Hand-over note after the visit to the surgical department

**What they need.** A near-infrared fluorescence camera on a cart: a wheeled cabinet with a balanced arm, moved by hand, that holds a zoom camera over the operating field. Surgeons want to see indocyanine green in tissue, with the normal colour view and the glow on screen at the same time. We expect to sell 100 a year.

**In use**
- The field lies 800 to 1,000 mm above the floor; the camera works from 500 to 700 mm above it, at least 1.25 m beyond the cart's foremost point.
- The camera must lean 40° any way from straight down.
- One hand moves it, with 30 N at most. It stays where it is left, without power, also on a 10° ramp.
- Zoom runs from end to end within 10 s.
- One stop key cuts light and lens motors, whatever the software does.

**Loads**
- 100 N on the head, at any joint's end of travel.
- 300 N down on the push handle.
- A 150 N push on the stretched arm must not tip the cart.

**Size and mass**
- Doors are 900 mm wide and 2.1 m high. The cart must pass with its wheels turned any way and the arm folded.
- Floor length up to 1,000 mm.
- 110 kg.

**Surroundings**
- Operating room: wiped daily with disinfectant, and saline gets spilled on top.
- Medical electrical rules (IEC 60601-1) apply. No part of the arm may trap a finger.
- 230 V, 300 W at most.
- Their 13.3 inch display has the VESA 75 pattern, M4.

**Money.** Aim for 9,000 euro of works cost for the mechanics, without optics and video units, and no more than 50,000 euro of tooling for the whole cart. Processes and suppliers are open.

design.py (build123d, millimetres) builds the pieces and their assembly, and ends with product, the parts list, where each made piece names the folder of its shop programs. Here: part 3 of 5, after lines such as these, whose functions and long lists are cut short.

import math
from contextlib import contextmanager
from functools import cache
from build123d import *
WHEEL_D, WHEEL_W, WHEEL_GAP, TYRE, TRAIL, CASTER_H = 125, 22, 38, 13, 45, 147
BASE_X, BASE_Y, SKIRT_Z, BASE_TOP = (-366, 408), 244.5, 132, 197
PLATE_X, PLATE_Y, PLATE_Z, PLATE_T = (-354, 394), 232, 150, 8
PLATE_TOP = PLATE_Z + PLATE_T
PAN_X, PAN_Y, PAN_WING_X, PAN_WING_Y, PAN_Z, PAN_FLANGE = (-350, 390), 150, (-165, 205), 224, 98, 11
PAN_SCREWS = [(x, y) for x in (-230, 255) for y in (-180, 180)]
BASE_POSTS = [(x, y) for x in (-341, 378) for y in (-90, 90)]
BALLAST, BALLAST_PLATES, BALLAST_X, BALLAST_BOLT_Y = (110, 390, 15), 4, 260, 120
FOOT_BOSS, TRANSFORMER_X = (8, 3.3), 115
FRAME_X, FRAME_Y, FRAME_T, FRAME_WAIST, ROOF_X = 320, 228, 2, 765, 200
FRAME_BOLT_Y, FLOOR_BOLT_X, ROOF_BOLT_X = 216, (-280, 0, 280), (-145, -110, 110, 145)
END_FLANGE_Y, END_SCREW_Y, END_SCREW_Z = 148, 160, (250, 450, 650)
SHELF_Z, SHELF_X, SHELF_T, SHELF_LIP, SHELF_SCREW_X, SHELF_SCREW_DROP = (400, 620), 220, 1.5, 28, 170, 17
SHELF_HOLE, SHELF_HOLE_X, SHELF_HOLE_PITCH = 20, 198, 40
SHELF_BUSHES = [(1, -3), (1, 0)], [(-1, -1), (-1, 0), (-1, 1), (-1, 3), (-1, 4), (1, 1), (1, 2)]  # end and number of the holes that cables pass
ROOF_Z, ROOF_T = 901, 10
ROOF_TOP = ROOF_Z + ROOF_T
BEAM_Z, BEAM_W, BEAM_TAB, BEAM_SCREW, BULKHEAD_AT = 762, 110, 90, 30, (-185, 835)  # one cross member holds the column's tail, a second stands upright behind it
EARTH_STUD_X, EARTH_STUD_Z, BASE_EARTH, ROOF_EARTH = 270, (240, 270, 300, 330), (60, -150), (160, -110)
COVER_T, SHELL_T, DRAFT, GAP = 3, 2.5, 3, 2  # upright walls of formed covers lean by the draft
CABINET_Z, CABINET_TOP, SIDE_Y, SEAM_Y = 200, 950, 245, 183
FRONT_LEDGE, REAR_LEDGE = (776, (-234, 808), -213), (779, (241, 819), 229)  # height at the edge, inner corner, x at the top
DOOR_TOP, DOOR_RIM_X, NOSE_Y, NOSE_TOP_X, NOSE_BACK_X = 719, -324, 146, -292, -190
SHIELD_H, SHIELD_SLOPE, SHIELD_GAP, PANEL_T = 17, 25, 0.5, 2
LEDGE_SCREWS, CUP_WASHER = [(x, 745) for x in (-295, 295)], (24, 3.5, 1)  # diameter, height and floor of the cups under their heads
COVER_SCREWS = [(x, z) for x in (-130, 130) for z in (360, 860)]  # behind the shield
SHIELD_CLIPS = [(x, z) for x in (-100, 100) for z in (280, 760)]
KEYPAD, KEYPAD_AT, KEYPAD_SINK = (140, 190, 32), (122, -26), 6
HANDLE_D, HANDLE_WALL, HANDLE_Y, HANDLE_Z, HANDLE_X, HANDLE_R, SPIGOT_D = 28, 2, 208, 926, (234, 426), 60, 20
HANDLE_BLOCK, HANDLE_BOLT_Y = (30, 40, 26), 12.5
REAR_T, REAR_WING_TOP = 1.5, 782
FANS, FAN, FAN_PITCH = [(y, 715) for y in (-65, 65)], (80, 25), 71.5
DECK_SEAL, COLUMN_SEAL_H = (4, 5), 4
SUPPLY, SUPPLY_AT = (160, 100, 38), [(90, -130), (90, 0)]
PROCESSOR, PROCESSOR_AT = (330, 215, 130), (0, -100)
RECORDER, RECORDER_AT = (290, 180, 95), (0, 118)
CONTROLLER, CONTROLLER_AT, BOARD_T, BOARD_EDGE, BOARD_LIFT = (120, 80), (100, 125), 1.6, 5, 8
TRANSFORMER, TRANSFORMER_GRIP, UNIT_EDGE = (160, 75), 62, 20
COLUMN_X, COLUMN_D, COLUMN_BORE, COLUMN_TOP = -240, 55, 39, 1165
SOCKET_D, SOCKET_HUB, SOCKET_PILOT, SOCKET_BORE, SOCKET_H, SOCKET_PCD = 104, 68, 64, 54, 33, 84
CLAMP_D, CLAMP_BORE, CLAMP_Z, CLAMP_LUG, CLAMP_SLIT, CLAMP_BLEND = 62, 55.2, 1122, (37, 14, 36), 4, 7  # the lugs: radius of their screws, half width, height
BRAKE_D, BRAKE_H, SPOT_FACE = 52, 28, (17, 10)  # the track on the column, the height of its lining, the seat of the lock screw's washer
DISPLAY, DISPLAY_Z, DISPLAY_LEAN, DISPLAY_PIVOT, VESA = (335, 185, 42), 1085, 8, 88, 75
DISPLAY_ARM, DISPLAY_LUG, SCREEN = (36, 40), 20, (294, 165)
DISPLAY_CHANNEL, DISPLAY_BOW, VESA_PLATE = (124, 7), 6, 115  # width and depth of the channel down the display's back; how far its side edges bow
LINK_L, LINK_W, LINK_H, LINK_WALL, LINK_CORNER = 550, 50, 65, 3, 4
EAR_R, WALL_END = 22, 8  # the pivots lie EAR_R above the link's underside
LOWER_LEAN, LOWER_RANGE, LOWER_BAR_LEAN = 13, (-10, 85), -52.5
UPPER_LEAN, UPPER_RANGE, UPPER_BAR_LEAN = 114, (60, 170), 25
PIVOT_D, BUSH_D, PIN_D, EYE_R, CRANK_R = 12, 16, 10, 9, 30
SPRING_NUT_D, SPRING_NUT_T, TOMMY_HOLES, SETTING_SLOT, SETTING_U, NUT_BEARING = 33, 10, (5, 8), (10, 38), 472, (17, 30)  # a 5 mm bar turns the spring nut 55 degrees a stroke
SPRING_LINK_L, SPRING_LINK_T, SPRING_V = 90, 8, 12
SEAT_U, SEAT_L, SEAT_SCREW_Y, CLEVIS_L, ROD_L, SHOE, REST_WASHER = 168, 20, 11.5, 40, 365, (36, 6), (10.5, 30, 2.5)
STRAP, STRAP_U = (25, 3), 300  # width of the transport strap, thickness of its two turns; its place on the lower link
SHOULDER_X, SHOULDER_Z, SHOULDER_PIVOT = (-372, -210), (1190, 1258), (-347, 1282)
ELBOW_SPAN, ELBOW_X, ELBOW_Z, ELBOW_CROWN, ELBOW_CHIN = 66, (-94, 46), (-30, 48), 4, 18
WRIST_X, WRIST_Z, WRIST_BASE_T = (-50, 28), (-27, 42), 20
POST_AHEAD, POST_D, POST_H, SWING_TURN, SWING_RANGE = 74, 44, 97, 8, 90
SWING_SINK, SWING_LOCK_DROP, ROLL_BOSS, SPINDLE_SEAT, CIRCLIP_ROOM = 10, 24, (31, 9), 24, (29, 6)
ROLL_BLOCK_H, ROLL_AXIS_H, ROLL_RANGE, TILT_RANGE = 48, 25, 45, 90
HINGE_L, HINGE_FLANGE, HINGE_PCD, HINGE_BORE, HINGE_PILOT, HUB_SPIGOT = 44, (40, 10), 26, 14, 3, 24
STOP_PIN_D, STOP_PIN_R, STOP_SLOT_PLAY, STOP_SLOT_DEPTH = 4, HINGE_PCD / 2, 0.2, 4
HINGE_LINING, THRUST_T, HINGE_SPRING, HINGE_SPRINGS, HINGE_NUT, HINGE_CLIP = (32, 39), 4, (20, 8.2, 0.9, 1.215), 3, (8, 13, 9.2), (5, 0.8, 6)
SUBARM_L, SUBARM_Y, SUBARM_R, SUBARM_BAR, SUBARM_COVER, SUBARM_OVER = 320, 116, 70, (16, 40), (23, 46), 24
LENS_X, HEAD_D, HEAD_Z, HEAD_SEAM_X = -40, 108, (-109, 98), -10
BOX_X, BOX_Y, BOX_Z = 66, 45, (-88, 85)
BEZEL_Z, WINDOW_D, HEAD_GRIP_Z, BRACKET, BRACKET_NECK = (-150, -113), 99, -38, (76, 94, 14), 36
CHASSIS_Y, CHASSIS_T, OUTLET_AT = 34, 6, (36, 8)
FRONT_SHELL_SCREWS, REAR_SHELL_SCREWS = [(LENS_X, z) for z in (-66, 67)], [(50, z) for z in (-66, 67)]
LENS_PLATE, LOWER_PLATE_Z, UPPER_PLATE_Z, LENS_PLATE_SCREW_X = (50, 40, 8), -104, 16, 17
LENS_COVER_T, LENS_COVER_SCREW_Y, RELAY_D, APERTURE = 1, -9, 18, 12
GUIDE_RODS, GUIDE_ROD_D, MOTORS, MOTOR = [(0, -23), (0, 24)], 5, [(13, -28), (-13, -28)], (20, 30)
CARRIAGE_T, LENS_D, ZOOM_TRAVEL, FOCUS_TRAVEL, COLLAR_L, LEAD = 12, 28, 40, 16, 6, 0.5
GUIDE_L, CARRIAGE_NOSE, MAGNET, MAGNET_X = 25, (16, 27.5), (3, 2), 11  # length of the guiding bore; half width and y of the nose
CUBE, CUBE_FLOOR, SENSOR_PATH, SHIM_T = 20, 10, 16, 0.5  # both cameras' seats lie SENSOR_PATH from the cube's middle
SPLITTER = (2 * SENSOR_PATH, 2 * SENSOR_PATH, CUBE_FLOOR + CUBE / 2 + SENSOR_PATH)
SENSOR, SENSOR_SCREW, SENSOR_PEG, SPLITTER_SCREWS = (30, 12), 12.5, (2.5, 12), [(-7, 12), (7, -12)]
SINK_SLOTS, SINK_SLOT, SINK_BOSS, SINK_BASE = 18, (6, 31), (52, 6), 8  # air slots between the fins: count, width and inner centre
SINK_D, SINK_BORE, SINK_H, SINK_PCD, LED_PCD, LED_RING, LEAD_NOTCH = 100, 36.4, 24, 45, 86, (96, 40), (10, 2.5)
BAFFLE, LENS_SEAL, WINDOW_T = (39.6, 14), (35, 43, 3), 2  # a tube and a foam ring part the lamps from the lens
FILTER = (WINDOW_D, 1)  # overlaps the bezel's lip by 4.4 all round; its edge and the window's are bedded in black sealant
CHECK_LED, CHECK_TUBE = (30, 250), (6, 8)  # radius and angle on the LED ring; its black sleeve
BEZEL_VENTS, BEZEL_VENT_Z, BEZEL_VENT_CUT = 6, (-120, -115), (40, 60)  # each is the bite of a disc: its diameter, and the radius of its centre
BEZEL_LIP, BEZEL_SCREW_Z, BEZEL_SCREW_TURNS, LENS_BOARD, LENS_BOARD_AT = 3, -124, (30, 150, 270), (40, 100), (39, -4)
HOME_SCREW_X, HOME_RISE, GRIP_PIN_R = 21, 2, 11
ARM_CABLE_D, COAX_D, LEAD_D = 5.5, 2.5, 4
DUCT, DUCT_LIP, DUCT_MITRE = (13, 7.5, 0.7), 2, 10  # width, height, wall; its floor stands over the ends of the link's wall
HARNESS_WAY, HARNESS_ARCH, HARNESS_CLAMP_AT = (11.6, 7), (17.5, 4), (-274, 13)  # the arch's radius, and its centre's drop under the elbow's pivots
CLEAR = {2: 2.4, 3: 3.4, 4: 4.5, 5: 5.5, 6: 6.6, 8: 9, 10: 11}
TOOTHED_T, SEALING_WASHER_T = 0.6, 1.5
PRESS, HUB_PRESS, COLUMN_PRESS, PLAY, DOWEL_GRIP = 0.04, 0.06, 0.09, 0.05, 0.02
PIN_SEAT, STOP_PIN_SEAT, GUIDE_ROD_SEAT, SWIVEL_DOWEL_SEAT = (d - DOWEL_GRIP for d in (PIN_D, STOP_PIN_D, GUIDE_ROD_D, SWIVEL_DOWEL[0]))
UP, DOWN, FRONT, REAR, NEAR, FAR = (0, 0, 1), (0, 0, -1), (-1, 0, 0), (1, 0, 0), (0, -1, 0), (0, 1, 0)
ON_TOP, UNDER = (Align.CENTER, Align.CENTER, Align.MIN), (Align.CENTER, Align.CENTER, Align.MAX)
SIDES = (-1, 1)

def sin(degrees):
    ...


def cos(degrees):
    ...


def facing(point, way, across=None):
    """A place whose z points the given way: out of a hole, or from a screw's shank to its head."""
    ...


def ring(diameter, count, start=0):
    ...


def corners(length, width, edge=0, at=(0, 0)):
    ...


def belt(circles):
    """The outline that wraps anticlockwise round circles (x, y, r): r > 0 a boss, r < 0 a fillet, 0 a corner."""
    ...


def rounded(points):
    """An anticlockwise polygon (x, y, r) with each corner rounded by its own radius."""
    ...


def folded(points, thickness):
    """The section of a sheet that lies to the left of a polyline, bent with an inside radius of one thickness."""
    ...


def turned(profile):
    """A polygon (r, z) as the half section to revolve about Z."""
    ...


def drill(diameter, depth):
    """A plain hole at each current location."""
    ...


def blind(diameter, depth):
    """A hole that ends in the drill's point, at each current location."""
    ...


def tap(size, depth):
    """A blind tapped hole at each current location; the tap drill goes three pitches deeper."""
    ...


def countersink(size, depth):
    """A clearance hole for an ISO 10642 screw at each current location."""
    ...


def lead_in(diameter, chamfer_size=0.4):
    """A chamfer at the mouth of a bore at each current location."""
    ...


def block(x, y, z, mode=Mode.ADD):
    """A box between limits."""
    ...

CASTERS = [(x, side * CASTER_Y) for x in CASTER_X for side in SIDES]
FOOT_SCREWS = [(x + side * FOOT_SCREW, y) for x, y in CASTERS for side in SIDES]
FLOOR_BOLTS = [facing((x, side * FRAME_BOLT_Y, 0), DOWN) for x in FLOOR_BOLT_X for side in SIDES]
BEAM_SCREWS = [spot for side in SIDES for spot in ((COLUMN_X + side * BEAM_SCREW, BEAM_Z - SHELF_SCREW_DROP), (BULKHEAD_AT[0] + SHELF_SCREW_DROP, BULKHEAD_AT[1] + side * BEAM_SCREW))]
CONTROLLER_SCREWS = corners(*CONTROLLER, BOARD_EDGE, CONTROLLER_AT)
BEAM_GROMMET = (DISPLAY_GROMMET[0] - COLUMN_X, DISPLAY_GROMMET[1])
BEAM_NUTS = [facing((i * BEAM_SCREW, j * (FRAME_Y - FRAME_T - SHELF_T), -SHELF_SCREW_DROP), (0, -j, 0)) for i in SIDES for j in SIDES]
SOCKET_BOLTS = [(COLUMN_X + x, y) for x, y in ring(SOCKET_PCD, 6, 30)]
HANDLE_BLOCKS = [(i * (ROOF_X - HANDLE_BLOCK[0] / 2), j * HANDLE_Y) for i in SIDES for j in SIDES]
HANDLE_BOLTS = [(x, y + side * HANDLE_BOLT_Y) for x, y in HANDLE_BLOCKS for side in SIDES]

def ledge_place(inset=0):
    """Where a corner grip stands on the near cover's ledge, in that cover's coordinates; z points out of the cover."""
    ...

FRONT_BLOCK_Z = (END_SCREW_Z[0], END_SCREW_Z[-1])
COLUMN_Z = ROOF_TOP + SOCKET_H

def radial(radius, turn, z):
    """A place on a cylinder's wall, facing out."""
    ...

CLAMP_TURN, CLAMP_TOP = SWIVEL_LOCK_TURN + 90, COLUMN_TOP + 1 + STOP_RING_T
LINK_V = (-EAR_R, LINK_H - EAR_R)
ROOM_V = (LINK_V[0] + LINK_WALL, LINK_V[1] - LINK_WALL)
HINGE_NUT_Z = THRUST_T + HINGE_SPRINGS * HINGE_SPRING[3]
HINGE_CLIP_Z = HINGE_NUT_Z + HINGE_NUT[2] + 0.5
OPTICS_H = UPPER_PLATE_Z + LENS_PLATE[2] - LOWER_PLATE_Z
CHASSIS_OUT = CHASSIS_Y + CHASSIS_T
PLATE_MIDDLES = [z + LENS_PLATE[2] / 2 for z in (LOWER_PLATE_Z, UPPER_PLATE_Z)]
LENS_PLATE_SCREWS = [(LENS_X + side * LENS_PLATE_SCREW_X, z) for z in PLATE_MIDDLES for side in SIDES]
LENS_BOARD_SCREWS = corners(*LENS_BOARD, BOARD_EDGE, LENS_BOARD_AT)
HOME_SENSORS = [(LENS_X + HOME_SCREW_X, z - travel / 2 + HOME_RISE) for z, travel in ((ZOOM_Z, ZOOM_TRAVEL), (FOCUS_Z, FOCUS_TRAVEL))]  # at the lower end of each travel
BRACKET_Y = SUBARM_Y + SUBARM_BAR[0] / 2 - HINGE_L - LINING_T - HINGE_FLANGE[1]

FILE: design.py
@cache
def make_head_chassis():
    """x as in the head, y upward."""
    x0, x1 = LENS_X - LENS_PLATE[0] / 2 - LENS_COVER_T, BOX_X - 7
    with BuildPart() as chassis:
        with BuildSketch():
            add(rounded([(x0, LOWER_PLATE_Z - 3, 3), (HEAD_SEAM_X - 4, LOWER_PLATE_Z - 3, 3), (HEAD_SEAM_X - 4, BOX_Z[0] + 8, 5), (x1, BOX_Z[0] + 8, 5),
                         (x1, BOX_Z[1] - 7, 5), (x0, BOX_Z[1] - 7, 5)]))
            for at, wide in (((-22, 44), 44), ((4, -46), 28)):  # both lie outside the lens cover
                with Locations(at):
                    RectangleRounded(wide, 26, 8, mode=Mode.SUBTRACT)
        extrude(amount=CHASSIS_T)
        for diameter, spots in (
            (CLEAR[5], ring(HINGE_PCD, 4, 45)),
            (CLEAR[4], LENS_PLATE_SCREWS),
            (3, FRONT_SHELL_SCREWS + REAR_SHELL_SCREWS + LENS_BOARD_SCREWS + HOME_SENSORS),
        ):
            with Locations(*[(x, z, CHASSIS_T) for x, z in spots]):
                drill(diameter, CHASSIS_T)
        with Locations(*[facing((x, z, 0), DOWN) for x, z in LENS_PLATE_SCREWS]):
            countersink(4, CHASSIS_T)
    return chassis.part


@cache
def make_head_bracket():
    """A pad on a neck; the hinge shaft's flange lies on z = 0, the neck reaches up to the chassis."""
    wide, high, thick = BRACKET
    with BuildPart() as bracket:
        with BuildSketch():
            RectangleRounded(wide, high, 20)
        extrude(amount=thick)
        fillet(bracket.edges().group_by(Axis.Z)[0], 5)
        Cylinder(BRACKET_NECK / 2, BRACKET_Y - CHASSIS_OUT, align=ON_TOP)
        with Locations(facing((0, 0, 0), DOWN)):
            drill(PIVOT_D, HINGE_PILOT + 1)
            with Locations(*ring(HINGE_PCD, 4, 45)):
                drill(CLEAR[5], BRACKET_Y - CHASSIS_OUT)
    return bracket.part


LENS_COVER_SCREWS = [facing((side * LENS_PLATE[0] / 2, LENS_COVER_SCREW_Y, LENS_PLATE[2] / 2), (side, 0, 0)) for side in SIDES]


def lens_plate(bore):
    """About the lens axis; carries the guide rods, and is screwed to the chassis by its edge."""
    wide, reach, thick = LENS_PLATE
    with BuildPart() as plate:
        with BuildSketch():
            with Locations((0, (CHASSIS_Y - reach) / 2)):
                RectangleRounded(wide, CHASSIS_Y + reach, LENS_COVER_T)
        extrude(amount=thick)
        with Locations((0, 0, thick)):
            drill(bore, thick)
            with Locations(*GUIDE_RODS):
                drill(GUIDE_ROD_SEAT, thick)
                lead_in(GUIDE_ROD_SEAT, 0.3)
        with Locations(*[facing((side * LENS_PLATE_SCREW_X, CHASSIS_Y, thick / 2), FAR) for side in SIDES]):
            tap(4, 8)
        with Locations(facing((0, -reach, thick / 2), NEAR), *LENS_COVER_SCREWS):
            tap(3, 6)
    return plate.part


@cache
def make_lens_cover():
    """About the lens axis. With the chassis and both lens plates it makes a black, closed barrel.."""
    (wide, reach, _), t = LENS_PLATE, LENS_COVER_T
    x = wide / 2 + t
    with BuildPart() as cover:
        extrude(Pos(0, 0, LOWER_PLATE_Z) * folded([(-x, CHASSIS_Y), (-x, -reach - t), (x, -reach - t), (x, CHASSIS_Y)], t), OPTICS_H, dir=UP)
        with Locations(*[facing(spot, way) for z in PLATE_MIDDLES for spot, way in (((0, -reach - t, z), NEAR), ((x, LENS_COVER_SCREW_Y, z), REAR), ((-x, LENS_COVER_SCREW_Y, z), FRONT))]):
            drill(CLEAR[3], t)
        for _, z in HOME_SENSORS:  # a sensor's lead leaves here, and its body stands behind the notch
            block((x - t, x), (CHASSIS_Y - 4, CHASSIS_Y), (z + 0.5, z + 3.5), Mode.SUBTRACT)
    return cover.part


@cache
def make_objective_plate():
    with BuildPart() as plate:
        add(lens_plate(30))
        with Locations(*[(x, y, LENS_PLATE[2]) for x, y in ring(SINK_PCD, 4, 45)]):
            countersink(3, LENS_PLATE[2])
        with Locations(*[(x, y, LENS_PLATE[2]) for x, y in MOTORS]):
            blind(3.2, 5)  # steadies the tip of a lead screw
    return plate.part


MOTOR_SCREWS = [(x + side * math.copysign(8, x), y + side * 8) for x, y in MOTORS for side in SIDES]  # NEMA 8


@cache
def make_motor_plate():
    with BuildPart() as plate:
        add(lens_plate(APERTURE))
        with Locations((0, 0, LENS_PLATE[2])):
            drill(RELAY_D, LENS_PLATE[2] - 1)  # the lip that is left is the aperture stop
        for diameter, spots in ((15.1, MOTORS), (CLEAR[2], MOTOR_SCREWS)):
            with Locations(*[(x, y, LENS_PLATE[2]) for x, y in spots]):
                drill(diameter, LENS_PLATE[2])
        with Locations(*[facing((x, y, 0), DOWN) for x, y in MOTOR_SCREWS]):
            drill(4.2, 2.5)
        with Locations(*[facing((x, y, 0), DOWN) for x, y in SPLITTER_SCREWS]):
            countersink(3, LENS_PLATE[2])
    return plate.part


@cache
def make_lens_carriage():
    """Tapped for one lead screw and clear of the other; turned over, it serves the other motor. One long bore guides it, and a fork on the other rod keeps it from turning."""
    (x, y), (guide, fork), (nose_x, nose_y), top = MOTORS[0], GUIDE_RODS, CARRIAGE_NOSE, CARRIAGE_T / 2
    with BuildPart() as carriage:
        with BuildSketch():
            add(belt([(-x, y, 6), (x, y, 6), (0, 0, LENS_D / 2 + 6), (nose_x - 2, nose_y - 2, 2), (2 - nose_x, nose_y - 2, 2), (0, 0, LENS_D / 2 + 6)]))
            with Locations((0, fork[1] + 4)):
                SlotCenterToCenter(10, GUIDE_ROD_D + PLAY, rotation=90, mode=Mode.SUBTRACT)
        extrude(amount=top, both=True)
        with Locations((*guide, GUIDE_L - top)):
            Cylinder(5, GUIDE_L - CARRIAGE_T, align=UNDER)
            drill(GUIDE_ROD_D + PLAY, GUIDE_L)
        for diameter, spots in ((LENS_D, [(0, 0)]), (3, MOTORS[:1]), (4.5, MOTORS[1:])):
            with Locations(*[(u, v, top) for u, v in spots]):
                drill(diameter, CARRIAGE_T)
        with Locations(*[facing((side * MAGNET_X, nose_y, 0), FAR) for side in SIDES]):
            blind(MAGNET[0] + 0.1, MAGNET[1])
    return carriage.part


SENSOR_PLACES = [Pos(0, 0, SPLITTER[2]), facing((SPLITTER[0] / 2, 0, CUBE_FLOOR + CUBE / 2), REAR, FAR)]
SENSOR_SCREWS = [(SENSOR_SCREW, 0), (-SENSOR_SCREW, 0)]
SENSOR_PEGS = [(side * SENSOR_PEG[1], -SENSOR_PEG[1]) for side in SIDES]


@cache
def make_splitter_block():
    """Visible light goes straight up through the cube, the fluorescence out to the rear, by paths of equal length. Pegs locate both cameras."""
    long, wide, high = SPLITTER
    with BuildPart() as housing:
        with BuildSketch():
            RectangleRounded(long, wide, 2)
        extrude(amount=high)
        with BuildSketch(Plane.XY.offset(CUBE_FLOOR)):
            Rectangle(CUBE + PLAY, CUBE + PLAY)
            with GridLocations(CUBE - 4, CUBE - 4, 2, 2):
                Circle(3.3)  # corner reliefs
        extrude(amount=high, mode=Mode.SUBTRACT)
        with Locations((0, 0, CUBE_FLOOR), SENSOR_PLACES[1]):
            drill(14, CUBE_FLOOR)
        with Locations(*[place * Pos(x, y) for place in SENSOR_PLACES for x, y in SENSOR_SCREWS]):
            tap(2, 5)
        with Locations(*[place * Pos(x, y) for place in SENSOR_PLACES for x, y in SENSOR_PEGS]):
            blind(SENSOR_PEG[0], 3.5)
        with Locations(*[facing((x, y, 0), DOWN) for x, y in SPLITTER_SCREWS]):
            tap(3, 5.5)
    return housing.part


@cache
def make_focus_shim():
    """Chosen from 0.3 to 0.7 thick on the collimator, so that both cameras are sharp together.."""
    with BuildPart() as shim:
        with BuildSketch():
            RectangleRounded(SENSOR[0], SENSOR[0], 1)
            Circle(7, mode=Mode.SUBTRACT)
            with Locations(*SENSOR_SCREWS, *SENSOR_PEGS):
                Circle(SENSOR_PEG[0] / 2 + 0.1, mode=Mode.SUBTRACT)
        extrude(amount=SHIM_T)
    return shim.part


LED_SCREWS = ring(LED_PCD, 3, 60)
FILTER_TOP = BEZEL_Z[0] + BEZEL_LIP + WINDOW_T + FILTER[1]
LAMP_ROOM = LOWER_PLATE_Z - SINK_H - BOARD_T - FILTER_TOP

@cache
def make_heat_sink():
    """Top on z = 0; the LED ring lies under it, round the baffle. Air from the bezel's vents rises between its fins."""
    bore, r, boss, baffle, low = SINK_BORE / 2, SINK_D / 2, SINK_BOSS[0] / 2, BAFFLE[0] / 2, -SINK_H - BAFFLE[1]
    (wide, root), (notch_turn, notch) = SINK_SLOT, LEAD_NOTCH
    with BuildPart() as sink:
        revolve(turned([(bore, low), (baffle, low), (baffle, -SINK_H), (r - 0.5, -SINK_H), (r, 0.5 - SINK_H), (r, -SINK_BOSS[1]), (boss, -SINK_BOSS[1]),
                        (boss, 0), (bore, 0)]), Axis.Z)
        with BuildSketch(Plane.XY.offset(SINK_BASE - SINK_H)):
            with PolarLocations(r, SINK_SLOTS, notch_turn):
                SlotCenterToCenter(2 * (r - root), wide)
        extrude(amount=SINK_H, mode=Mode.SUBTRACT)
        with Locations(*ring(SINK_D - 2 * notch + wide, 1, notch_turn)):  # the ring's flat lead lies in here
            drill(wide, SINK_H)
        with Locations(*ring(SINK_PCD, 4, 45)):
            tap(3, 9)
        with Locations(*[facing((x, y, -SINK_H), DOWN) for x, y in LED_SCREWS]):
            tap(3, 7.5)
        with Locations(*[radial(r, turn, BEZEL_SCREW_Z - LOWER_PLATE_Z) for turn in BEZEL_SCREW_TURNS]):
            tap(3, 7)
    return sink.part


@cache
def make_lens_seal():
    """Black foam, at its free height."""
    bore, outside, high = LENS_SEAL
    with BuildPart() as seal:
        Cylinder(outside / 2, high, align=ON_TOP)
        Cylinder(bore / 2, high, align=ON_TOP, mode=Mode.SUBTRACT)
    return seal.part


@cache
def make_light_bezel():
    """Straight, as wide as the head; z as in the head."""
    (low, high), r, bore = BEZEL_Z, HEAD_D / 2, SINK_D / 2 + 0.1
    with BuildPart() as bezel:
        revolve(turned([(bore - 5, low), (r - 1.5, low), (r, low + 1.5), (r, high - 0.5), (r - 0.5, high), (bore + 0.5, high), (bore, high - 0.5),
                        (bore, low + BEZEL_LIP), (bore - 5, low + BEZEL_LIP)]), Axis.Z)
        with BuildSketch(Plane.XY.offset(BEZEL_VENT_Z[0])):
            with PolarLocations(BEZEL_VENT_CUT[1], BEZEL_VENTS):
                Circle(BEZEL_VENT_CUT[0] / 2)
        extrude(amount=BEZEL_VENT_Z[1] - BEZEL_VENT_Z[0], mode=Mode.SUBTRACT)
        with Locations(*[radial(r, turn, BEZEL_SCREW_Z) for turn in BEZEL_SCREW_TURNS]):
            countersink(3, 5)
    return bezel.part


def head_body(inset=0):
    """The drum round the lens and the box behind it; the room inside runs out through the bottom."""
    (low, high), r = HEAD_Z, HEAD_D / 2 - inset
    with BuildPart() as head:
        with Locations((LENS_X, 0, low - inset)):
            Cylinder(r, high - low, align=ON_TOP, rotation=(0, 0, 180))
        fillet(head.edges().group_by(Axis.Z)[-1], 5 - inset)
        with BuildPart() as box:
            block((LENS_X, BOX_X - inset), (inset - BOX_Y, BOX_Y - inset), (BOX_Z[0] + inset, BOX_Z[1] - inset))
            fillet(box.edges().filter_by(lambda e: e.center().X > LENS_X + 1), 6 - inset)
    return head.part


def head_shell(x):
    with BuildPart() as shell:
        add(head_body())
        add(head_body(SHELL_T), mode=Mode.SUBTRACT)
        block(x, (-HEAD_D, HEAD_D), (-2 * HEAD_D, 2 * HEAD_D), Mode.INTERSECT)
        with Locations(facing((0, HEAD_D, 0), FAR)):
            drill(BRACKET_NECK + 1, HEAD_D)
    return shell.part


FRONT_SHELL_SEATS = [facing((x, CHASSIS_OUT, z), NEAR) for x, z in FRONT_SHELL_SCREWS] + [facing((LENS_X, -LENS_PLATE[1] - LENS_COVER_T, z), FAR) for z in PLATE_MIDDLES]
GRIP_PAD = (LENS_X - HEAD_D / 2 - 1, 10)  # x of its face, thickness
GRIP_SEAT, GRIP_PINS = facing((GRIP_PAD[0], 0, HEAD_GRIP_Z), FRONT, UP), ring(2 * GRIP_PIN_R, 2)


@cache
def make_front_head_shell():
    with BuildPart() as shell:
        add(head_shell((LENS_X - HEAD_D, HEAD_SEAM_X - 0.3)))
        with BuildPart():  # a thick panel behind the grip spreads the hand's force
            add(head_body(1))
            block((GRIP_PAD[0], sum(GRIP_PAD)), (-HEAD_D, HEAD_D), (HEAD_GRIP_Z - 55, HEAD_GRIP_Z + 55), Mode.INTERSECT)
        for seat in FRONT_SHELL_SEATS:
            with Locations(seat):
                Cylinder(5, HEAD_D / 2 - 1 - abs(seat.position.Y), align=UNDER)
                drill(CLEAR[3], 20)
                with Locations((0, 0, -4)):
                    drill(6.4, 20)
        with Locations(GRIP_SEAT):
            Cylinder(16, GRIP_PAD[1], align=UNDER)
            drill(CLEAR[6], GRIP_PAD[1])
            with Locations(*GRIP_PINS):
                drill(STOP_PIN_D + 0.3, GRIP_PAD[1])
    return shell.part


@cache
def make_rear_head_shell():
    with BuildPart() as shell:
        add(head_shell((HEAD_SEAM_X, BOX_X + 1)))
        block((HEAD_SEAM_X, 0), (0, HEAD_D), (-BRACKET_NECK / 2 - 0.5, BRACKET_NECK / 2 + 0.5), Mode.SUBTRACT)
        with Locations(*[facing((x, BOX_Y, z), FAR) for x, z in REAR_SHELL_SCREWS]):
            Cylinder(5, BOX_Y - CHASSIS_OUT, align=UNDER)
            countersink(3, 6)
        with Locations((*OUTLET_AT, BOX_Z[1])):
            drill(16.4, SHELL_T)
        with Locations(*[facing((BOX_X, 0, side * 50), REAR, FAR) for side in SIDES]):
            with GridLocations(0, 6, 1, 6):
                Box(44, 2.5, 2 * SHELL_T, mode=Mode.SUBTRACT)  # vents
    return shell.part


@cache
def make_head_grip():
    """A screw in a brass insert draws it to the shell, and two dowels carry its twist."""
    with BuildPart() as grip:
        revolve(turned([(0, 0), (16, 0), (21, 5), (21, 36), (12, 45), (12, 66), (9, 69), (0, 69)]), Axis.Z)
        with Locations(facing((0, 0, 0), DOWN)):
            blind(7, 15)
        with Locations(*[facing((x, y, 0), DOWN) for x, y in GRIP_PINS]):
            blind(STOP_PIN_D - 0.1, 8.5)
    return grip.part


# ---------------------------------------------------------------- circuit boards, bare
def board(size):
    with BuildPart() as pcb:
        with BuildSketch():
            Rectangle(*size)
            with Locations(*corners(*size, BOARD_EDGE)):
                Circle(1.6, mode=Mode.SUBTRACT)
        extrude(amount=BOARD_T)
    return pcb.part


@cache
def make_controller_board():
    return board(CONTROLLER)


@cache
def make_lens_board():
    return board(LENS_BOARD)


@cache
def make_led_ring():
    with BuildPart() as pcb:
        with BuildSketch():
            Circle(LED_RING[0] / 2)
            Circle(LED_RING[1] / 2, mode=Mode.SUBTRACT)
            with Locations(*LED_SCREWS):
                Circle(1.6, mode=Mode.SUBTRACT)
        extrude(amount=BOARD_T)
    return pcb.part


# ---------------------------------------------------------------- standard parts
def hex_socket(across, top, depth):
    with BuildSketch(Plane.XY.offset(top)) as socket:
        RegularPolygon(across / 2, 6, major_radius=False)
    extrude(socket.sketch, -depth, mode=Mode.SUBTRACT)


def shank(d, length):
    tip = min(0.12 * d, 0.6)
    return [(0, -length), (d / 2 - tip, -length), (d / 2, tip - length)]


@cache
def cap_screw(d, length):
    head, key = {2: (3.8, 1.5), 3: (5.5, 2.5), 4: (7, 3), 5: (8.5, 4), 6: (10, 5), 8: (13, 6), 10: (16, 8)}[d]
    with BuildPart() as screw:
        revolve(turned([*shank(d, length), (d / 2, 0), (head / 2, 0), (head / 2, 0.9 * d), (0.45 * head, d), (0, d)]), Axis.Z)
        hex_socket(key, d, 0.55 * d)
    return screw.part


@cache
def button_screw(d, length):
    head, key, high = *{3: (5.7, 2), 4: (7.6, 2.5), 5: (9.5, 3), 6: (10.5, 4)}[d], 0.55 * d
    with BuildPart() as screw:
        revolve(turned([*shank(d, length), (d / 2, 0), (head / 2, 0), (head / 2, 0.15 * high), (0.45 * head, 0.4 * high), (0.25 * head, high), (0, high)]), Axis.Z)
        hex_socket(key, high, 0.6 * high)
    return screw.part


@cache
def countersunk_screw(d, length):
    with BuildPart() as screw:
        revolve(turned([*shank(d, length), (d / 2, -0.62 * d), (1.12 * d, 0), (0, 0)]), Axis.Z)
        hex_socket({3: 2, 4: 2.5, 5: 3, 6: 4}[d], 0, 0.44 * d)
    return screw.part


@cache
def set_screw(d, length):
    with BuildPart() as screw:
        revolve(turned([*shank(d, length), (d / 2, 0), (0, 0)]), Axis.Z)
        hex_socket(d / 2, 0, 0.45 * d)
    return screw.part


@cache
def tapping_screw(d, length):
    with BuildPart() as screw:
        revolve(turned([*shank(d, length), (d / 2, 0), (4, 0), (4, 1.8), (2.6, 3.4), (0, 3.4)]), Axis.Z)
        with Locations((0, 0, 3.4), Pos(0, 0, 3.4) * Rot(0, 0, 90)):
            Box(4, 0.9, 2, align=UNDER, mode=Mode.SUBTRACT)
    return screw.part


@cache
def hex_nut(d, across, high):
    with BuildPart() as nut:
        with BuildSketch():
            RegularPolygon(across / 2, 6, major_radius=False)
            Circle(d / 2, mode=Mode.SUBTRACT)
        extrude(amount=high)
    return nut.part


@cache
def dowel(d, length):
    with BuildPart() as pin:
        revolve(turned([(0, 0), (0.4 * d, 0), (d / 2, d / 10), (d / 2, length - d / 10), (0.4 * d, length), (0, length)]), Axis.Z)
    return pin.part


@cache
def stepped(bore, *steps):
    """A round bought part: its bore, then (diameter, from z, to z) for each step."""
    with BuildPart() as part:
        for diameter, low, high in steps:
            with Locations((0, 0, low)):
                Cylinder(diameter / 2, high - low, align=ON_TOP)
        if bore:
            Cylinder(bore / 2, 1000, mode=Mode.SUBTRACT)
    return part.part


@cache
def outer_ring(bore, outside, wide):
    r = outside / 2
    with BuildPart() as race:
        revolve(turned([(bore / 2, 0), (r - 0.3, 0), (r, 0.3), (r, wide - 0.3), (r - 0.3, wide), (bore / 2, wide)]), Axis.Z)
    return race.part


@cache
def disc_spring(outside, bore, thick, high):
    """DIN 2093, as fitted; the outer rim lies on z = 0."""
    r, hole = outside / 2, bore / 2
    with BuildPart() as spring:
        revolve(turned([(hole, high - thick), (r - 0.5, 0), (r, 0), (r, thick), (hole + 1.2, high), (hole, high)]), Axis.Z)
    return spring.part


@cache
def make_e_clip():
    groove = HINGE_CLIP[0]
    with BuildPart() as clip:  # DIN 6799, open toward +x
        add(stepped(groove, (11, 0, 0.7)))
        block((0, 6), (-0.41 * groove, 0.41 * groove), (0, 0.7), Mode.SUBTRACT)
    return clip.part


@cache
def make_circlip():
    with BuildPart() as clip:
        add(stepped(19, (23.6, 0, 1.2)))
        block((10, 12.8), (-4.2, 4.2), (0, 1.2))
    return clip.part


@cache
def make_nut_cap():
    top = HINGE_CLIP_Z + 3.5
    with BuildPart() as cap:
        revolve(turned([(11, 0.5), (12, 0.5), (12, HINGE_NUT_Z + 1), (8.5, HINGE_NUT_Z + 4), (8.5, top - 2), (6.5, top), (0, top), (0, HINGE_NUT_Z), (11, HINGE_NUT_Z)]), Axis.Z)
        hex_socket(HINGE_NUT[1] - PRESS, HINGE_NUT_Z + HINGE_NUT[2], HINGE_NUT[2])
        with Locations((0, 0, top - 1)):
            drill(12, 5)
    return cap.part


@cache
def make_clevis():
    with BuildPart() as clevis:  # DIN 71752 G10 x 20, about its pin
        block((-12, 26), (-10, 10), (-10, 10))
        block((-12, 20), (-5, 5), (-10, 10), Mode.SUBTRACT)
        with Locations(facing((CLEVIS_L, 0, 0), REAR)):
            Cylinder(9, 15, align=UNDER)
            drill(10, 20)
        with Locations(facing((0, 10, 0), FAR)):
            drill(PIN_D, 20)
    return clevis.part


# ---------------------------------------------------------------- bought units
AXLE = (TRAIL, 0, WHEEL_D / 2)


@cache
def make_caster_stem():
    with BuildPart() as stem:
        add(stepped(0, (14, 100, CASTER_H), (20, 96, 100), (16, CASTER_H, CASTER_H + 22)))
        with Locations((0, 0, CASTER_H - 8)):
            add(hex_nut(10, 27, 8))
    return stem.part


@cache
def make_caster_fork():
    y = WHEEL_GAP / 2 - 1
    with BuildPart() as fork:
        extrude(Plane.XZ * belt([(TRAIL, WHEEL_D / 2, WHEEL_D / 2 - 6), (0, 116, 8), (-10, 80, 6)]), y, both=True)
        add(stepped(0, (2 * y - 1, 85, 127), (44, 127, CASTER_H - 8)))
        with Locations(Pos(*AXLE) * Rot(90, 0, 0)):
            Cylinder(6.05, WHEEL_GAP, mode=Mode.SUBTRACT)
        with Locations(Pos(TRAIL + 58, 0, 104) * Rot(0, -12, 0)):
            Box(54, 28, 7)  # brake pedal
        add(stepped(0, (14.1, 99.9, CASTER_H), (20.2, 95.9, 100.05)), mode=Mode.SUBTRACT)
    return fork.part


@cache
def make_caster_wheels():
    r, inside, outside = WHEEL_D / 2 - TYRE, WHEEL_GAP / 2, WHEEL_GAP / 2 + WHEEL_W
    half = [(6, inside), (r, inside), (r, outside), (r - 12, outside + 2), (0, outside + 2)]
    with BuildPart() as wheels:
        revolve(turned(half + [(x, -z) for x, z in half[::-1]]), Axis.Z)
    return wheels.part


@cache
def make_caster_tyre():
    with BuildPart() as tyre:
        Cylinder(WHEEL_D / 2, WHEEL_W, align=ON_TOP)
        fillet(tyre.edges().filter_by(GeomType.CIRCLE), 6)
        Cylinder(WHEEL_D / 2 - TYRE, WHEEL_W, align=ON_TOP, mode=Mode.SUBTRACT)
    return tyre.part


@cache
def cased_unit(size):
    """A box with four M4 holes underneath."""
    with BuildPart() as unit:
        Box(*size, align=ON_TOP)
        fillet(unit.edges().filter_by(Axis.Z), 4)
        with Locations(*[facing((x, y, 0), DOWN) for x, y in corners(*size[:2], UNIT_EDGE)]):
            drill(4, 10)
    return unit.part


@cache
def make_transformer():
    diameter, high = TRANSFORMER
    with BuildPart() as toroid:
        Cylinder(diameter / 2, high, align=ON_TOP)
        fillet(toroid.edges().filter_by(GeomType.CIRCLE), 15)
        Cylinder(CLEAR[8] / 2, high, align=ON_TOP, mode=Mode.SUBTRACT)
        with Locations((0, 0, high)):
            drill(40, high - TRANSFORMER_GRIP)
    return toroid.part


@cache
def make_fan():
    size, deep = FAN
    with BuildPart() as fan:
        with BuildSketch():
            RectangleRounded(size, size, 4)
            Circle(size / 2 - 2, mode=Mode.SUBTRACT)
            Circle(16)
            with PolarLocations(size / 4 + 2, 7):
                Rectangle(size / 2 - 5, 2)
            with GridLocations(FAN_PITCH, FAN_PITCH, 2, 2):
                Circle(2.2, mode=Mode.SUBTRACT)
        extrude(amount=-deep)
    return fan.part


@cache
def snap_in_unit(wide, high, deep):
    """A panel part: bezel on z = 0, body behind, two barbs behind the sheet."""
    with BuildPart() as unit:
        Box(wide + 4, high + 4, 3, align=ON_TOP)
        Box(wide, high, deep, align=UNDER)
        with Locations((0, 0, -REAR_T - 0.1)):
            Box(8, high + 1.4, 4, align=UNDER)
        with Locations((0, 0, 3)):
            Box(wide - 6, high / 2, 2, align=UNDER, mode=Mode.SUBTRACT)
    return unit.part


@cache
def make_display():
    """Its VESA 75 face on z = 0, the screen toward -z; the back is crowned across its width, with a channel down the middle."""
    (wide, high, deep), (channel, crown) = DISPLAY, DISPLAY_CHANNEL
    with BuildPart() as display:
        with BuildSketch(Plane.XY.offset(-deep)) as outline:
            with BuildLine():
                for side in SIDES:
                    x, y = side * (wide / 2 - DISPLAY_BOW), side * high / 2
                    ThreePointArc((x, -y), (side * wide / 2, 0), (x, y))
                    Line((x, y), (-x, y))
            make_face()
            fillet(outline.vertices(), 10)
        extrude(amount=deep + crown, dir=UP)
        half = [(wide / 2 + 1, -deep, 0), (wide / 2 + 1, -22, 0), (channel / 2 + 35, crown, 80), (channel / 2 + crown, crown, 5), (channel / 2, 0, 3)]
        extrude(Plane.XZ * rounded(half + [(-x, z, r) for x, z, r in half[::-1]]), high, both=True, mode=Mode.INTERSECT)
        with Locations(*corners(VESA, VESA)):
            drill(4, 10)
        with Locations((0, 0, -deep)):
            Box(SCREEN[0] + 1, SCREEN[1] + 1, 2, align=ON_TOP, mode=Mode.SUBTRACT)
    return display.part


@cache
def make_screen():
    with BuildPart() as screen:
        Box(*SCREEN, 1.5, align=UNDER)
    return screen.part


@cache
def make_keypad():
    with BuildPart() as keypad:
        Box(KEYPAD[0] - 24, KEYPAD[1] - 24, 0.8, align=ON_TOP)
        Box(KEYPAD[0] - 52, KEYPAD[1] - 52, 8, align=UNDER)
        with GridLocations(30, 34, 3, 4):
            Cylinder(9, 1.6, align=ON_TOP)
    return keypad.part


@cache
def make_lock_knob():
    with BuildPart() as knob:
        revolve(turned([(4, 0), (12, 0), (16, 8), (16, 24), (9, 38), (0, 38), (0, 17), (4, 17)]), Axis.Z)
    return knob.part


@cache
def make_brake_lining():
    with BuildPart() as band:
        add(stepped(BRAKE_D, (CLAMP_BORE, 0, BRAKE_H)))
        block((0, CLAMP_D), (-CLAMP_SLIT / 2, CLAMP_SLIT / 2), (0, BRAKE_H), Mode.SUBTRACT)
    return band.part


@cache
def make_clamp_lever():
    with BuildPart() as lever:
        add(stepped(0, (6, 0, 10), (15, 10, 32)))
        extrude(Pos(0, 0, 24) * belt([(0, 0, 7), (52, 0, 5)]), 8, dir=UP)
    return lever.part


@cache
def make_stepper():
    """NEMA 8; the face on z = 0, the shaft toward -z."""
    side, long = MOTOR
    with BuildPart() as motor:
        Box(side, side, long, align=ON_TOP)
        chamfer(motor.edges().filter_by(Axis.Z), 1)
        Cylinder(7.5, 1.5, align=UNDER)
        with Locations(*[facing((x, y, 0), DOWN) for x, y in corners(16, 16)]):
            drill(2, 3)
        add(stepped(0, (4.06, -2, 6), (10.2, 5.95, 22.05)), mode=Mode.SUBTRACT)
    return motor.part


LEAD_SCREW_L = OPTICS_H - 4


@cache
def make_stepper_rotor():
    return stepped(0, (10, 6, 22), (4, -3, 6), (3, -LEAD_SCREW_L, -3))


@cache
def make_sensor_module():
    side, deep = SENSOR
    with BuildPart() as sensor:
        Box(side, side, deep, align=ON_TOP)
        with Locations(*[(x, y, deep) for x, y in SENSOR_SCREWS]):
            drill(CLEAR[2], deep)
        with Locations(facing((0, 0, 0), DOWN)):
            drill(14, 3)
        with Locations(*SENSOR_PEGS):
            Cylinder(SENSOR_PEG[0] / 2 - 0.005, 3.5, align=UNDER)
        with Locations((0, 9, deep)):
            Box(8, 5, 3, align=ON_TOP)  # socket for 12 V
        with Locations((0, -8, deep)):
            Cylinder(2, 3, align=ON_TOP)  # MMCX socket for the coax
    return sensor.part


@cache
def make_dichroic_cube():
    with BuildPart() as cube:
        Box(CUBE, CUBE, CUBE, align=ON_TOP)
    return cube.part


CHECK_LED_AT = (CHECK_LED[0] * cos(CHECK_LED[1]), -CHECK_LED[0] * sin(CHECK_LED[1]))


@cache
def make_excitation_filter():
    with BuildPart() as glass:
        add(stepped(LENS_SEAL[0], (FILTER[0], 0, FILTER[1])))
        with Locations((*CHECK_LED_AT, FILTER[1])):
            drill(CHECK_TUBE[0] - 1, FILTER[1])  # lets the check LED's longer wavelength out of its sleeve
    return glass.part


@cache
def make_slot_plug():
    wide, long = SETTING_SLOT
    with BuildPart() as plug:
        for grow, low, high in ((4, 0, 0.8), (0, -LINK_WALL, 0), (1.2, -LINK_WALL - 1.5, -LINK_WALL)):
            with BuildSketch(Plane.XY.offset(low)):
                SlotOverall(long + grow, wide + grow, rotation=90)
            extrude(amount=high - low)
    return plug.part


@cache
def make_transport_strap():
    """In the lower link's coordinates, stowed in two turns round it. One end is bonded to the link's top wall; for transport the rest goes round both folded links."""
    wide, thick = STRAP
    with BuildPart() as strap:
        with BuildSketch(Plane.YZ.offset(STRAP_U - wide / 2)):
            with Locations((0, sum(LINK_V) / 2)):
                RectangleRounded(LINK_W + 2 * thick, LINK_H + 2 * thick, LINK_CORNER + thick)
                RectangleRounded(LINK_W, LINK_H, LINK_CORNER, mode=Mode.SUBTRACT)
        extrude(amount=wide)
    return strap.part


@cache
def make_cable_duct():
    """In a link's coordinates, on its floor; mitred at both ends, where the harness bends."""
    (wide, high, wall), floor, end = DUCT, ROOM_V[0], WALL_END - DUCT_LIP
    half = [(end + DUCT_MITRE, floor + high, 0), (end, floor + wall, 0), (end, floor, 0)]
    with BuildPart() as duct:
        extrude(Plane.XZ * rounded(half + [(LINK_L - u, v, r) for u, v, r in half[::-1]]), wide / 2, both=True)
        block((0, LINK_L), (wall - wide / 2, wide / 2 - wall), (floor + wall, floor + high - wall), Mode.SUBTRACT)
    return duct.part


@cache
def make_harness_clamp():
    """About its screw; the harness runs along x."""
    y, wide = -HARNESS_CLAMP_AT[1], HARNESS_WAY[0]
    with BuildPart() as clamp:
        block((-5, 5), (y, 5), (0, 3))
        block((-5, 5), (y - wide / 2 - 1.5, y + wide / 2 + 1.5), (0, ARM_CABLE_D + 3))
        block((-5, 5), (y - wide / 2, y + wide / 2), (1.5, ARM_CABLE_D + 1.5), Mode.SUBTRACT)
        with Locations((0, 0, 3)):
            drill(CLEAR[5], 3)
    return clamp.part


@cache
def make_home_sensor():
    """About its screw. The Hall switch lies over the magnet in a carriage's nose, 1.5 mm away, and is on for the lowest 5 mm of the travel."""
    with BuildPart() as sensor:
        block((MAGNET_X - HOME_SCREW_X - 4, 3.5), (-4, 4), (0, 5))
        with Locations((0, 0, 5)):
            drill(CLEAR[3], 5)
    return sensor.part


@cache
def pillar(d, across, stud, long):
    """A spacer with a stud below and a tapped hole above."""
    with BuildPart() as spacer:
        with BuildSketch():
            RegularPolygon(across / 2, 6, major_radius=False)
        extrude(amount=long)
        Cylinder(d / 2, stud, align=UNDER)
        with Locations((0, 0, long)):
            drill(d, 2 * d)
    return spacer.part


@cache
def make_shield_clip():
    """Its split barb snaps into the side cover, whose face is z = 0; its plain base is bonded to the shield with a structural acrylic adhesive for nylon."""
    high = SHIELD_H - COVER_T
    with BuildPart() as clip:
        revolve(turned([(0, -COVER_T - 3), (2, -COVER_T - 3), (3.15, -COVER_T - 0.4), (3.15, -COVER_T), (2.7, -COVER_T), (2.7, 0), (5, 0), (5, 1.5), (3, 1.5), (3, high - 1.5),
                        (11, high - 1.5), (11, high), (0, high)]), Axis.Z)
        block((-1, 1), (-4, 4), (-COVER_T - 3, 0), Mode.SUBTRACT)
    return clip.part


@cache
def make_cup_washer():
    (diameter, high, floor), bore = CUP_WASHER, 5.3 / 2
    with BuildPart() as cup:
        revolve(turned([(bore, 0), (diameter / 2, 0), (diameter / 2 - 1.5, high), (diameter / 2 - 3, high), (6, floor), (bore, floor)]), Axis.Z)
    return cup.part


@cache
def make_deck_seal():
    """Stuck round the deck's front and sides; nose and side covers squeeze it by a third in their seams."""
    (wide, high), x0, x1, y = DECK_SEAL, NOSE_BACK_X - DECK_SEAL[0] / 3, REAR_LEDGE[2] - 12, SEAM_Y + DECK_SEAL[0] / 3
    with BuildPart() as seal:
        with BuildSketch():
            add(rounded([(x0, -y, 1), (x1, -y, 0), (x1, wide - y, 0), (x0 + wide, wide - y, 6.5), (x0 + wide, y - wide, 6.5), (x1, y - wide, 0), (x1, y, 0), (x0, y, 1)]))
        extrude(amount=high)
    return seal.part


# ---------------------------------------------------------------- where everything goes, in the order of assembly
class Plan:
    """Collects each copy's place and body, the joins and the steps. Places and ways are given in the frame that is current."""

    def __init__(self):
        self.places, self.bodies, self.joins, self.order, self.screws_used = {}, {"frame": []}, [], [], {}
        self.frame, self.body, self.steps = Location(), "frame", self.order

    def turned(self, way):
        return [round(v, 5) for v in (self.frame * Pos(way)).position - self.frame.position]

    def copy(self, piece, spot, body=None):
        self.places.setdefault(piece, []).append(self.frame * spot)
        name = f"{piece}-{len(self.places[piece])}"
        self.bodies.setdefault(body or self.body, []).append(name)
        return name

    def last(self, piece):
        return f"{piece}-{len(self.places[piece])}"

    def together(self, names, way=UP, travel=60, then=()):
        moves = [self.turned(move) for move in (Vector(way) * travel, *then)]
        self.steps.append({"put": list(names), **({"path": moves} if then else {"from": self.turned(way), "travel": travel})})

    def put(self, piece, *spots, way=None, travel=60, then=(), join=None, body=None):
        """Each copy comes along its own z unless a way is given; then: further moves on the way out; join: (other copy, kind)."""
        names, by_way = [], {}
        for spot in spots or [Location()]:
            names.append(self.copy(piece, spot, body))
            by_way.setdefault(tuple(way or (round(v, 5) for v in (spot * Pos(UP)).position - spot.position)), []).append(names[-1])
            if join:
                self.joins.append([names[-1], *join])
        for direction, alike in by_way.items():
            self.together(alike, direction, travel, then)
        return names if len(names) > 1 else names[0]

    def screws(self, head, d, length, *spots, then=()):
        """Stainless; those in the metal of column, arm and head go in with thread locker."""
        piece = f"{head} screw M{d}x{length}"
        self.screws_used[piece] = {"bought": f"{SCREW_STANDARDS[head]} M{d}x{length}", "finish": "stainless steel"}
        return self.put(piece, *spots, travel=length + 8, then=then)

    @contextmanager
    def on(self, body=None, frame=None):
        before = self.body, self.frame
        self.body, self.frame = body or self.body, self.frame if frame is None else frame
        yield
        self.body, self.frame = before

    @contextmanager
    def group(self, name, way=UP, travel=100, path=None):
        outer, self.steps = self.steps, []
        yield
        outer.append({"group": name, "steps": self.steps})
        outer.append({"put": ["@" + name], **({"path": path} if path else {"from": self.turned(way), "travel": travel})})
        self.steps = outer


SCREW_STANDARDS = {"Cap": "ISO4762", "Button": "ISO7380", "Countersunk": "ISO10642", "Set": "ISO4026"}
FLIP, BARS = Rot(180, 0, 0), ("far bar", "near bar")


def side_frame_of(y):
    """x along the cart, y upward, z out of the side on which that y lies."""
    return facing((0, y, 0), (0, math.copysign(1, y), 0), (-math.copysign(1, y), 0, 0))


def link_frame(x, z, lean):
    return facing((x, 0, z), (cos(lean), 0, sin(lean)), (-sin(lean), 0, cos(lean)))


def flat_at(x, y, z):
    """For a plate that is drawn in x and z: its face on that y, its thickness toward -y."""
    return facing((x, y, z), NEAR, REAR)


SHOULDER = Vector(SHOULDER_PIVOT[0], 0, SHOULDER_PIVOT[1])
LOWER = link_frame(SHOULDER.X, SHOULDER.Z, LOWER_LEAN)
ELBOW = (LOWER * Pos(LINK_L, 0, 0)).position
UPPER = link_frame(ELBOW.X - ELBOW_SPAN, ELBOW.Z, UPPER_LEAN)
WRIST = (UPPER * Pos(LINK_L, 0, 0)).position
POST_TOP = Pos(WRIST + Vector(-POST_AHEAD, 0, WRIST_Z[0] + POST_H))
SWING = POST_TOP * Pos(0, 0, -SWING_SINK) * Rot(0, 0, SWING_TURN)
SUBARM = SWING * Pos(0, 0, 2 + ROLL_BOSS[1] + ROLL_AXIS_H)
HEAD = SUBARM * Pos(-SUBARM_L, 0, 0)
SWIVEL = Pos(COLUMN_X, 0, COLUMN_TOP - 1)
CLAMP = Pos(COLUMN_X, 0, CLAMP_Z) * Rot(0, 0, CLAMP_TURN)
DISPLAY_BACK = facing((COLUMN_X + DISPLAY_PIVOT, 0, DISPLAY_Z), (-cos(DISPLAY_LEAN), 0, -sin(DISPLAY_LEAN)), FAR) * Pos(0, 0, -DISPLAY_LUG)


def crank_in_link(lean, crank_lean):
    """u and v of a crank pin."""
    return CRANK_R * cos(lean - crank_lean), CRANK_R * sin(lean - crank_lean)


def clevis_u(spring, lean):
    u, v = crank_in_link(lean, spring["anchor"])
    return u + math.sqrt(SPRING_LINK_L**2 - (v - SPRING_V) ** 2)


def clevis_stroke(spring, lean, limits):
    """How far the spring rod stands from where it is drawn, at each degree of the link's range."""
    return [clevis_u(spring, limits[0] + step) - clevis_u(spring, lean) for step in range(limits[1] - limits[0] + 1)]


def earth_lug(plan, seat, size=5):
    """Returns the seat of the nut or screw."""
    plan.put(f"Toothed washer M{size}", seat, travel=25)
    plan.put(f"Washer M{size}", seat * Pos(0, 0, TOOTHED_T), travel=25)
    return seat * Pos(0, 0, TOOTHED_T + {5: 1, 6: 1.6}[size])


def build_base(plan):
    plate = plan.put("Base plate", Pos(0, 0, PLATE_Z))
    plan.put("Caster nut", *[Pos(x, y, PLATE_TOP) for x, y in CASTERS], join=(plate, "press"))
    plan.put("Washer M16", *[facing((x, y, PLATE_Z), DOWN) for x, y in CASTERS])
    for k, (x, y) in enumerate(CASTERS, 1):  # before any skirt, while a spanner reaches the stems
        tyres = [facing((x + TRAIL, y + side * WHEEL_GAP / 2, WHEEL_D / 2), (0, side, 0)) for side in SIDES]
        plan.together([plan.copy("Caster stem", Pos(x, y, 0)), plan.copy("Caster fork", Pos(x, y, 0), f"caster {k}"),
                       plan.copy("Caster wheels", facing((x + TRAIL, y, WHEEL_D / 2), FAR), f"wheels {k}"),
                       *[plan.copy("Caster tyre", spot, f"wheels {k}") for spot in tyres]], DOWN)
    for k in range(BALLAST_PLATES):
        plan.put("Ballast plate", Pos(BALLAST_X, 0, PLATE_TOP + k * BALLAST[2]))
    seats = [Pos(BALLAST_X, side * BALLAST_BOLT_Y, PLATE_TOP + BALLAST_PLATES * BALLAST[2]) for side in SIDES]
    plan.put("Washer M8", *seats)
    plan.screws("Cap", 8, 70, *[seat * Pos(0, 0, 1.6) for seat in seats])
    plan.screws("Button", 5, 8, earth_lug(plan, Pos(*BASE_EARTH, PLATE_TOP)))
    plan.put("Isolation transformer", Pos(TRANSFORMER_X, 0, PLATE_TOP))
    plan.screws("Cap", 8, 70, Pos(TRANSFORMER_X, 0, PLATE_TOP + TRANSFORMER_GRIP))
    plan.put("Cover pillar", *[Pos(x, y, PLATE_TOP) for x, y in BASE_POSTS])
    plan.put("Base cover", Pos(0, 0, SKIRT_Z), travel=120)
    plan.screws("Button", 5, 10, *[Pos(x, y, BASE_TOP) for x, y in BASE_POSTS])
    plan.put("Foot cover", *[Pos(x, y, SKIRT_Z) * Rot(0, 0, 180 * (y < 0)) for x, y in CASTERS], travel=100)
    for side in SIDES:  # with the caster swung aside, a straight driver reaches them
        seats = [facing((x, y, PLATE_Z), DOWN) for x, y in FOOT_SCREWS if y * side > 0]
        plan.put("Tapping screw 4.2x19", *seats, travel=20, then=[(0, -side * 70, 0), (0, 0, -120)])


def build_side_frame(plan, side, studs):
    with plan.group(f"side frame {side}", (0, side, 0)):
        frame = plan.put("Side frame", side_frame_of(side * FRAME_Y) * Rot(0, 180, 0))
        plan.put("Standoff M5", *[facing((x, side * (FRAME_Y - FRAME_T), z), (0, side, 0)) for x, z in LEDGE_SCREWS + COVER_SCREWS], way=(0, -side, 0), join=(frame, "press"))
        plan.put("Clinch nut M5", *[facing((end * (FRAME_X - FRAME_T), side * END_SCREW_Y, z), (-end, 0, 0)) for end, heights in zip(SIDES, (FRONT_BLOCK_Z, END_SCREW_Z)) for z in heights],
                 join=(frame, "press"))
        plan.put("Clinch nut M6", *[Pos(x, side * FRAME_BOLT_Y, PLATE_TOP + FRAME_T) for x in FLOOR_BOLT_X], travel=20, join=(frame, "press"))
        for z in studs:
            stud = facing((EARTH_STUD_X, side * FRAME_Y, z), (0, -side, 0))
            plan.put("Earth stud", stud, way=(0, side, 0), join=(frame, "press"))
            plan.put("Lock nut M5", earth_lug(plan, stud * Pos(0, 0, FRAME_T)))


def build_cross_member(plan):
    beam = plan.put("Cross member")
    plan.put("Clinch nut M5", *BEAM_NUTS, join=(beam, "press"))
    return beam


def build_shelf(plan, piece, z, bushes, units):
    tray = plan.put(piece, Pos(0, 0, z))
    y = FRAME_Y - FRAME_T - SHELF_T
    plan.put("Clinch nut M5", *[facing((i * SHELF_SCREW_X, j * y, z - SHELF_SCREW_DROP), (0, -j, 0)) for i in SIDES for j in SIDES], join=(tray, "press"))
    plan.put("Shelf grommet", *[Pos(i * SHELF_HOLE_X, k * SHELF_HOLE_PITCH, z) for i, k in bushes], join=(tray, "snap"))
    for unit, size, at in units:
        plan.put(unit, Pos(*at, z))
        plan.screws("Button", 4, 8, *[facing((x, v, z - SHELF_T), DOWN) for x, v in corners(*size[:2], UNIT_EDGE, at)])
    return tray

def build_frame(plan):
    with plan.group("chassis", travel=120):
        build_side_frame(plan, -1, EARTH_STUD_Z)
        with plan.group("power shelf", FAR):
            z = SHELF_Z[0]
            tray = build_shelf(plan, "Power shelf", z, SHELF_BUSHES[0], [("Supply 24 V", SUPPLY, SUPPLY_AT[0]), ("Supply 12 V", SUPPLY, SUPPLY_AT[1])])
            plan.put("Standoff M3", *[Pos(x, y, z - SHELF_T) for x, y in CONTROLLER_SCREWS], way=DOWN, join=(tray, "press"))
            plan.put("Controller board", Pos(*CONTROLLER_AT, z - SHELF_T + BOARD_LIFT))
            plan.screws("Button", 3, 6, *[Pos(x, y, z - SHELF_T + BOARD_LIFT + BOARD_T) for x, y in CONTROLLER_SCREWS])
        with plan.group("video shelf", FAR):
            build_shelf(plan, "Video shelf", SHELF_Z[1], SHELF_BUSHES[1], [("Image processor", PROCESSOR, PROCESSOR_AT), ("Video recorder", RECORDER, RECORDER_AT)])
        with plan.on(frame=Pos(COLUMN_X, 0, BEAM_Z)), plan.group("cross member", FAR):
            plan.put("Shelf grommet", Pos(*BEAM_GROMMET), join=(build_cross_member(plan), "snap"))
            plan.put("Column socket")
            plan.screws("Cap", 8, 25, *[Pos(x, y, 10) for x, y in ring(SOCKET_PCD, 6, 30)])
            plan.put("Lock nut M8", *[facing((x, y, -SHELF_T), DOWN) for x, y in ring(SOCKET_PCD, 6, 30)], travel=20)
        with plan.on(frame=facing((BULKHEAD_AT[0], 0, BULKHEAD_AT[1]), FRONT, UP)), plan.group("bulkhead", FAR):
            build_cross_member(plan)
        build_side_frame(plan, 1, EARTH_STUD_Z[2:3])
        plan.screws("Button", 5, 8, *[facing((i * SHELF_SCREW_X, j * FRAME_Y, z - SHELF_SCREW_DROP), (0, j, 0)) for j in SIDES for i in SIDES for z in SHELF_Z])
        with plan.group("top plate"):
            plan.put("Top plate", Pos(0, 0, ROOF_Z))
            plan.put("Handle block", *[Pos(x, y, ROOF_TOP) for x, y in HANDLE_BLOCKS])
            plan.screws("Cap", 6, 35, *[Pos(x, y, ROOF_TOP + HANDLE_BLOCK[2]) for x, y in HANDLE_BOLTS])
            plan.screws("Button", 5, 8, earth_lug(plan, facing((*ROOF_EARTH, ROOF_Z), DOWN)))
        plan.screws("Cap", 6, 12, *[facing((x, side * FRAME_BOLT_Y, ROOF_Z - FRAME_T), DOWN) for x in ROOF_BOLT_X for side in SIDES])
    plan.screws("Countersunk", 6, 16, *[Pos(0, 0, PLATE_Z) * bolt for bolt in FLOOR_BOLTS])
    plan.put("Belly pan", Pos(0, 0, PLATE_Z) * FLIP, travel=PAN_Z - 70, then=[(-800, 0, 0)])
    plan.screws("Button", 5, 10, *[facing((x, y, PLATE_Z - COVER_T), DOWN) for x, y in PAN_SCREWS])
    with plan.group("column", travel=200):
        socket = plan.put("Column socket", Pos(COLUMN_X, 0, ROOF_TOP))
        plan.put("Column", Pos(COLUMN_X, 0, 0), join=(socket, "press"))
    plan.screws("Cap", 8, 20, *[Pos(x, y, ROOF_TOP + 10) for x, y in SOCKET_BOLTS])
    plan.screws("Button", 5, 8, *[facing((x, side * FRAME_Y, z), (0, side, 0)) for side in SIDES for x, z in BEAM_SCREWS])  # last, when the column has lined up its sockets
    plan.put("Column seal", Pos(COLUMN_X, 0, COLUMN_Z), travel=260)


def build_side_cover(plan, name, side):
    face, flip = SIDE_Y - SEAM_Y, -side  # the far cover is the near one's mirror image
    with plan.on(frame=side_frame_of(side * SEAM_Y)):
        with plan.group(f"{name} side"):
            cover = plan.put(f"{name} side cover")
            foot, normal = ledge_place().position, ledge_place().z_axis.direction
            foot = facing((flip * foot.X, foot.Y, foot.Z), (-flip * normal.X, -normal.Y, -normal.Z))
            with plan.group(f"{name} grip", (-flip, 0, 0)):
                grip = plan.put(f"{name} grip")
                plan.put("Insert M5", foot, join=(grip, "press"))
                plan.put("Insert M8", facing((-flip * ROOF_X, HANDLE_Z, HANDLE_Y - SEAM_Y), (flip, 0, 0)), join=(grip, "press"))
            plan.screws("Button", 5, 12, foot * Pos(0, 0, COVER_T))
        plan.put("Cup washer", *[Pos(x, z, face) for x, z in LEDGE_SCREWS], travel=15)
        plan.screws("Button", 5, 12, *[Pos(x, z, face + CUP_WASHER[2]) for x, z in LEDGE_SCREWS], *[Pos(x, z, face) for x, z in COVER_SCREWS])
        clips = plan.put("Shield clip", *[Pos(x, z, face) for x, z in SHIELD_CLIPS], travel=15, join=(cover, "snap"))
        with plan.group(f"{name} shield"):  # bonded to the clips' bases, it pulls off with them for service
            shield = plan.put("Side shield", Pos(0, 0, face))
            plan.put("Side panel", Pos(0, 0, face + SHIELD_H), join=(shield, "glue"))
        plan.joins += [[clip, shield, "glue"] for clip in clips]
    plan.screws("Cap", 8, 40, facing((HANDLE_BLOCK[0] - ROOF_X, side * HANDLE_Y, HANDLE_Z), REAR), then=[(0, -side * 60, 0), (0, 0, 100)])
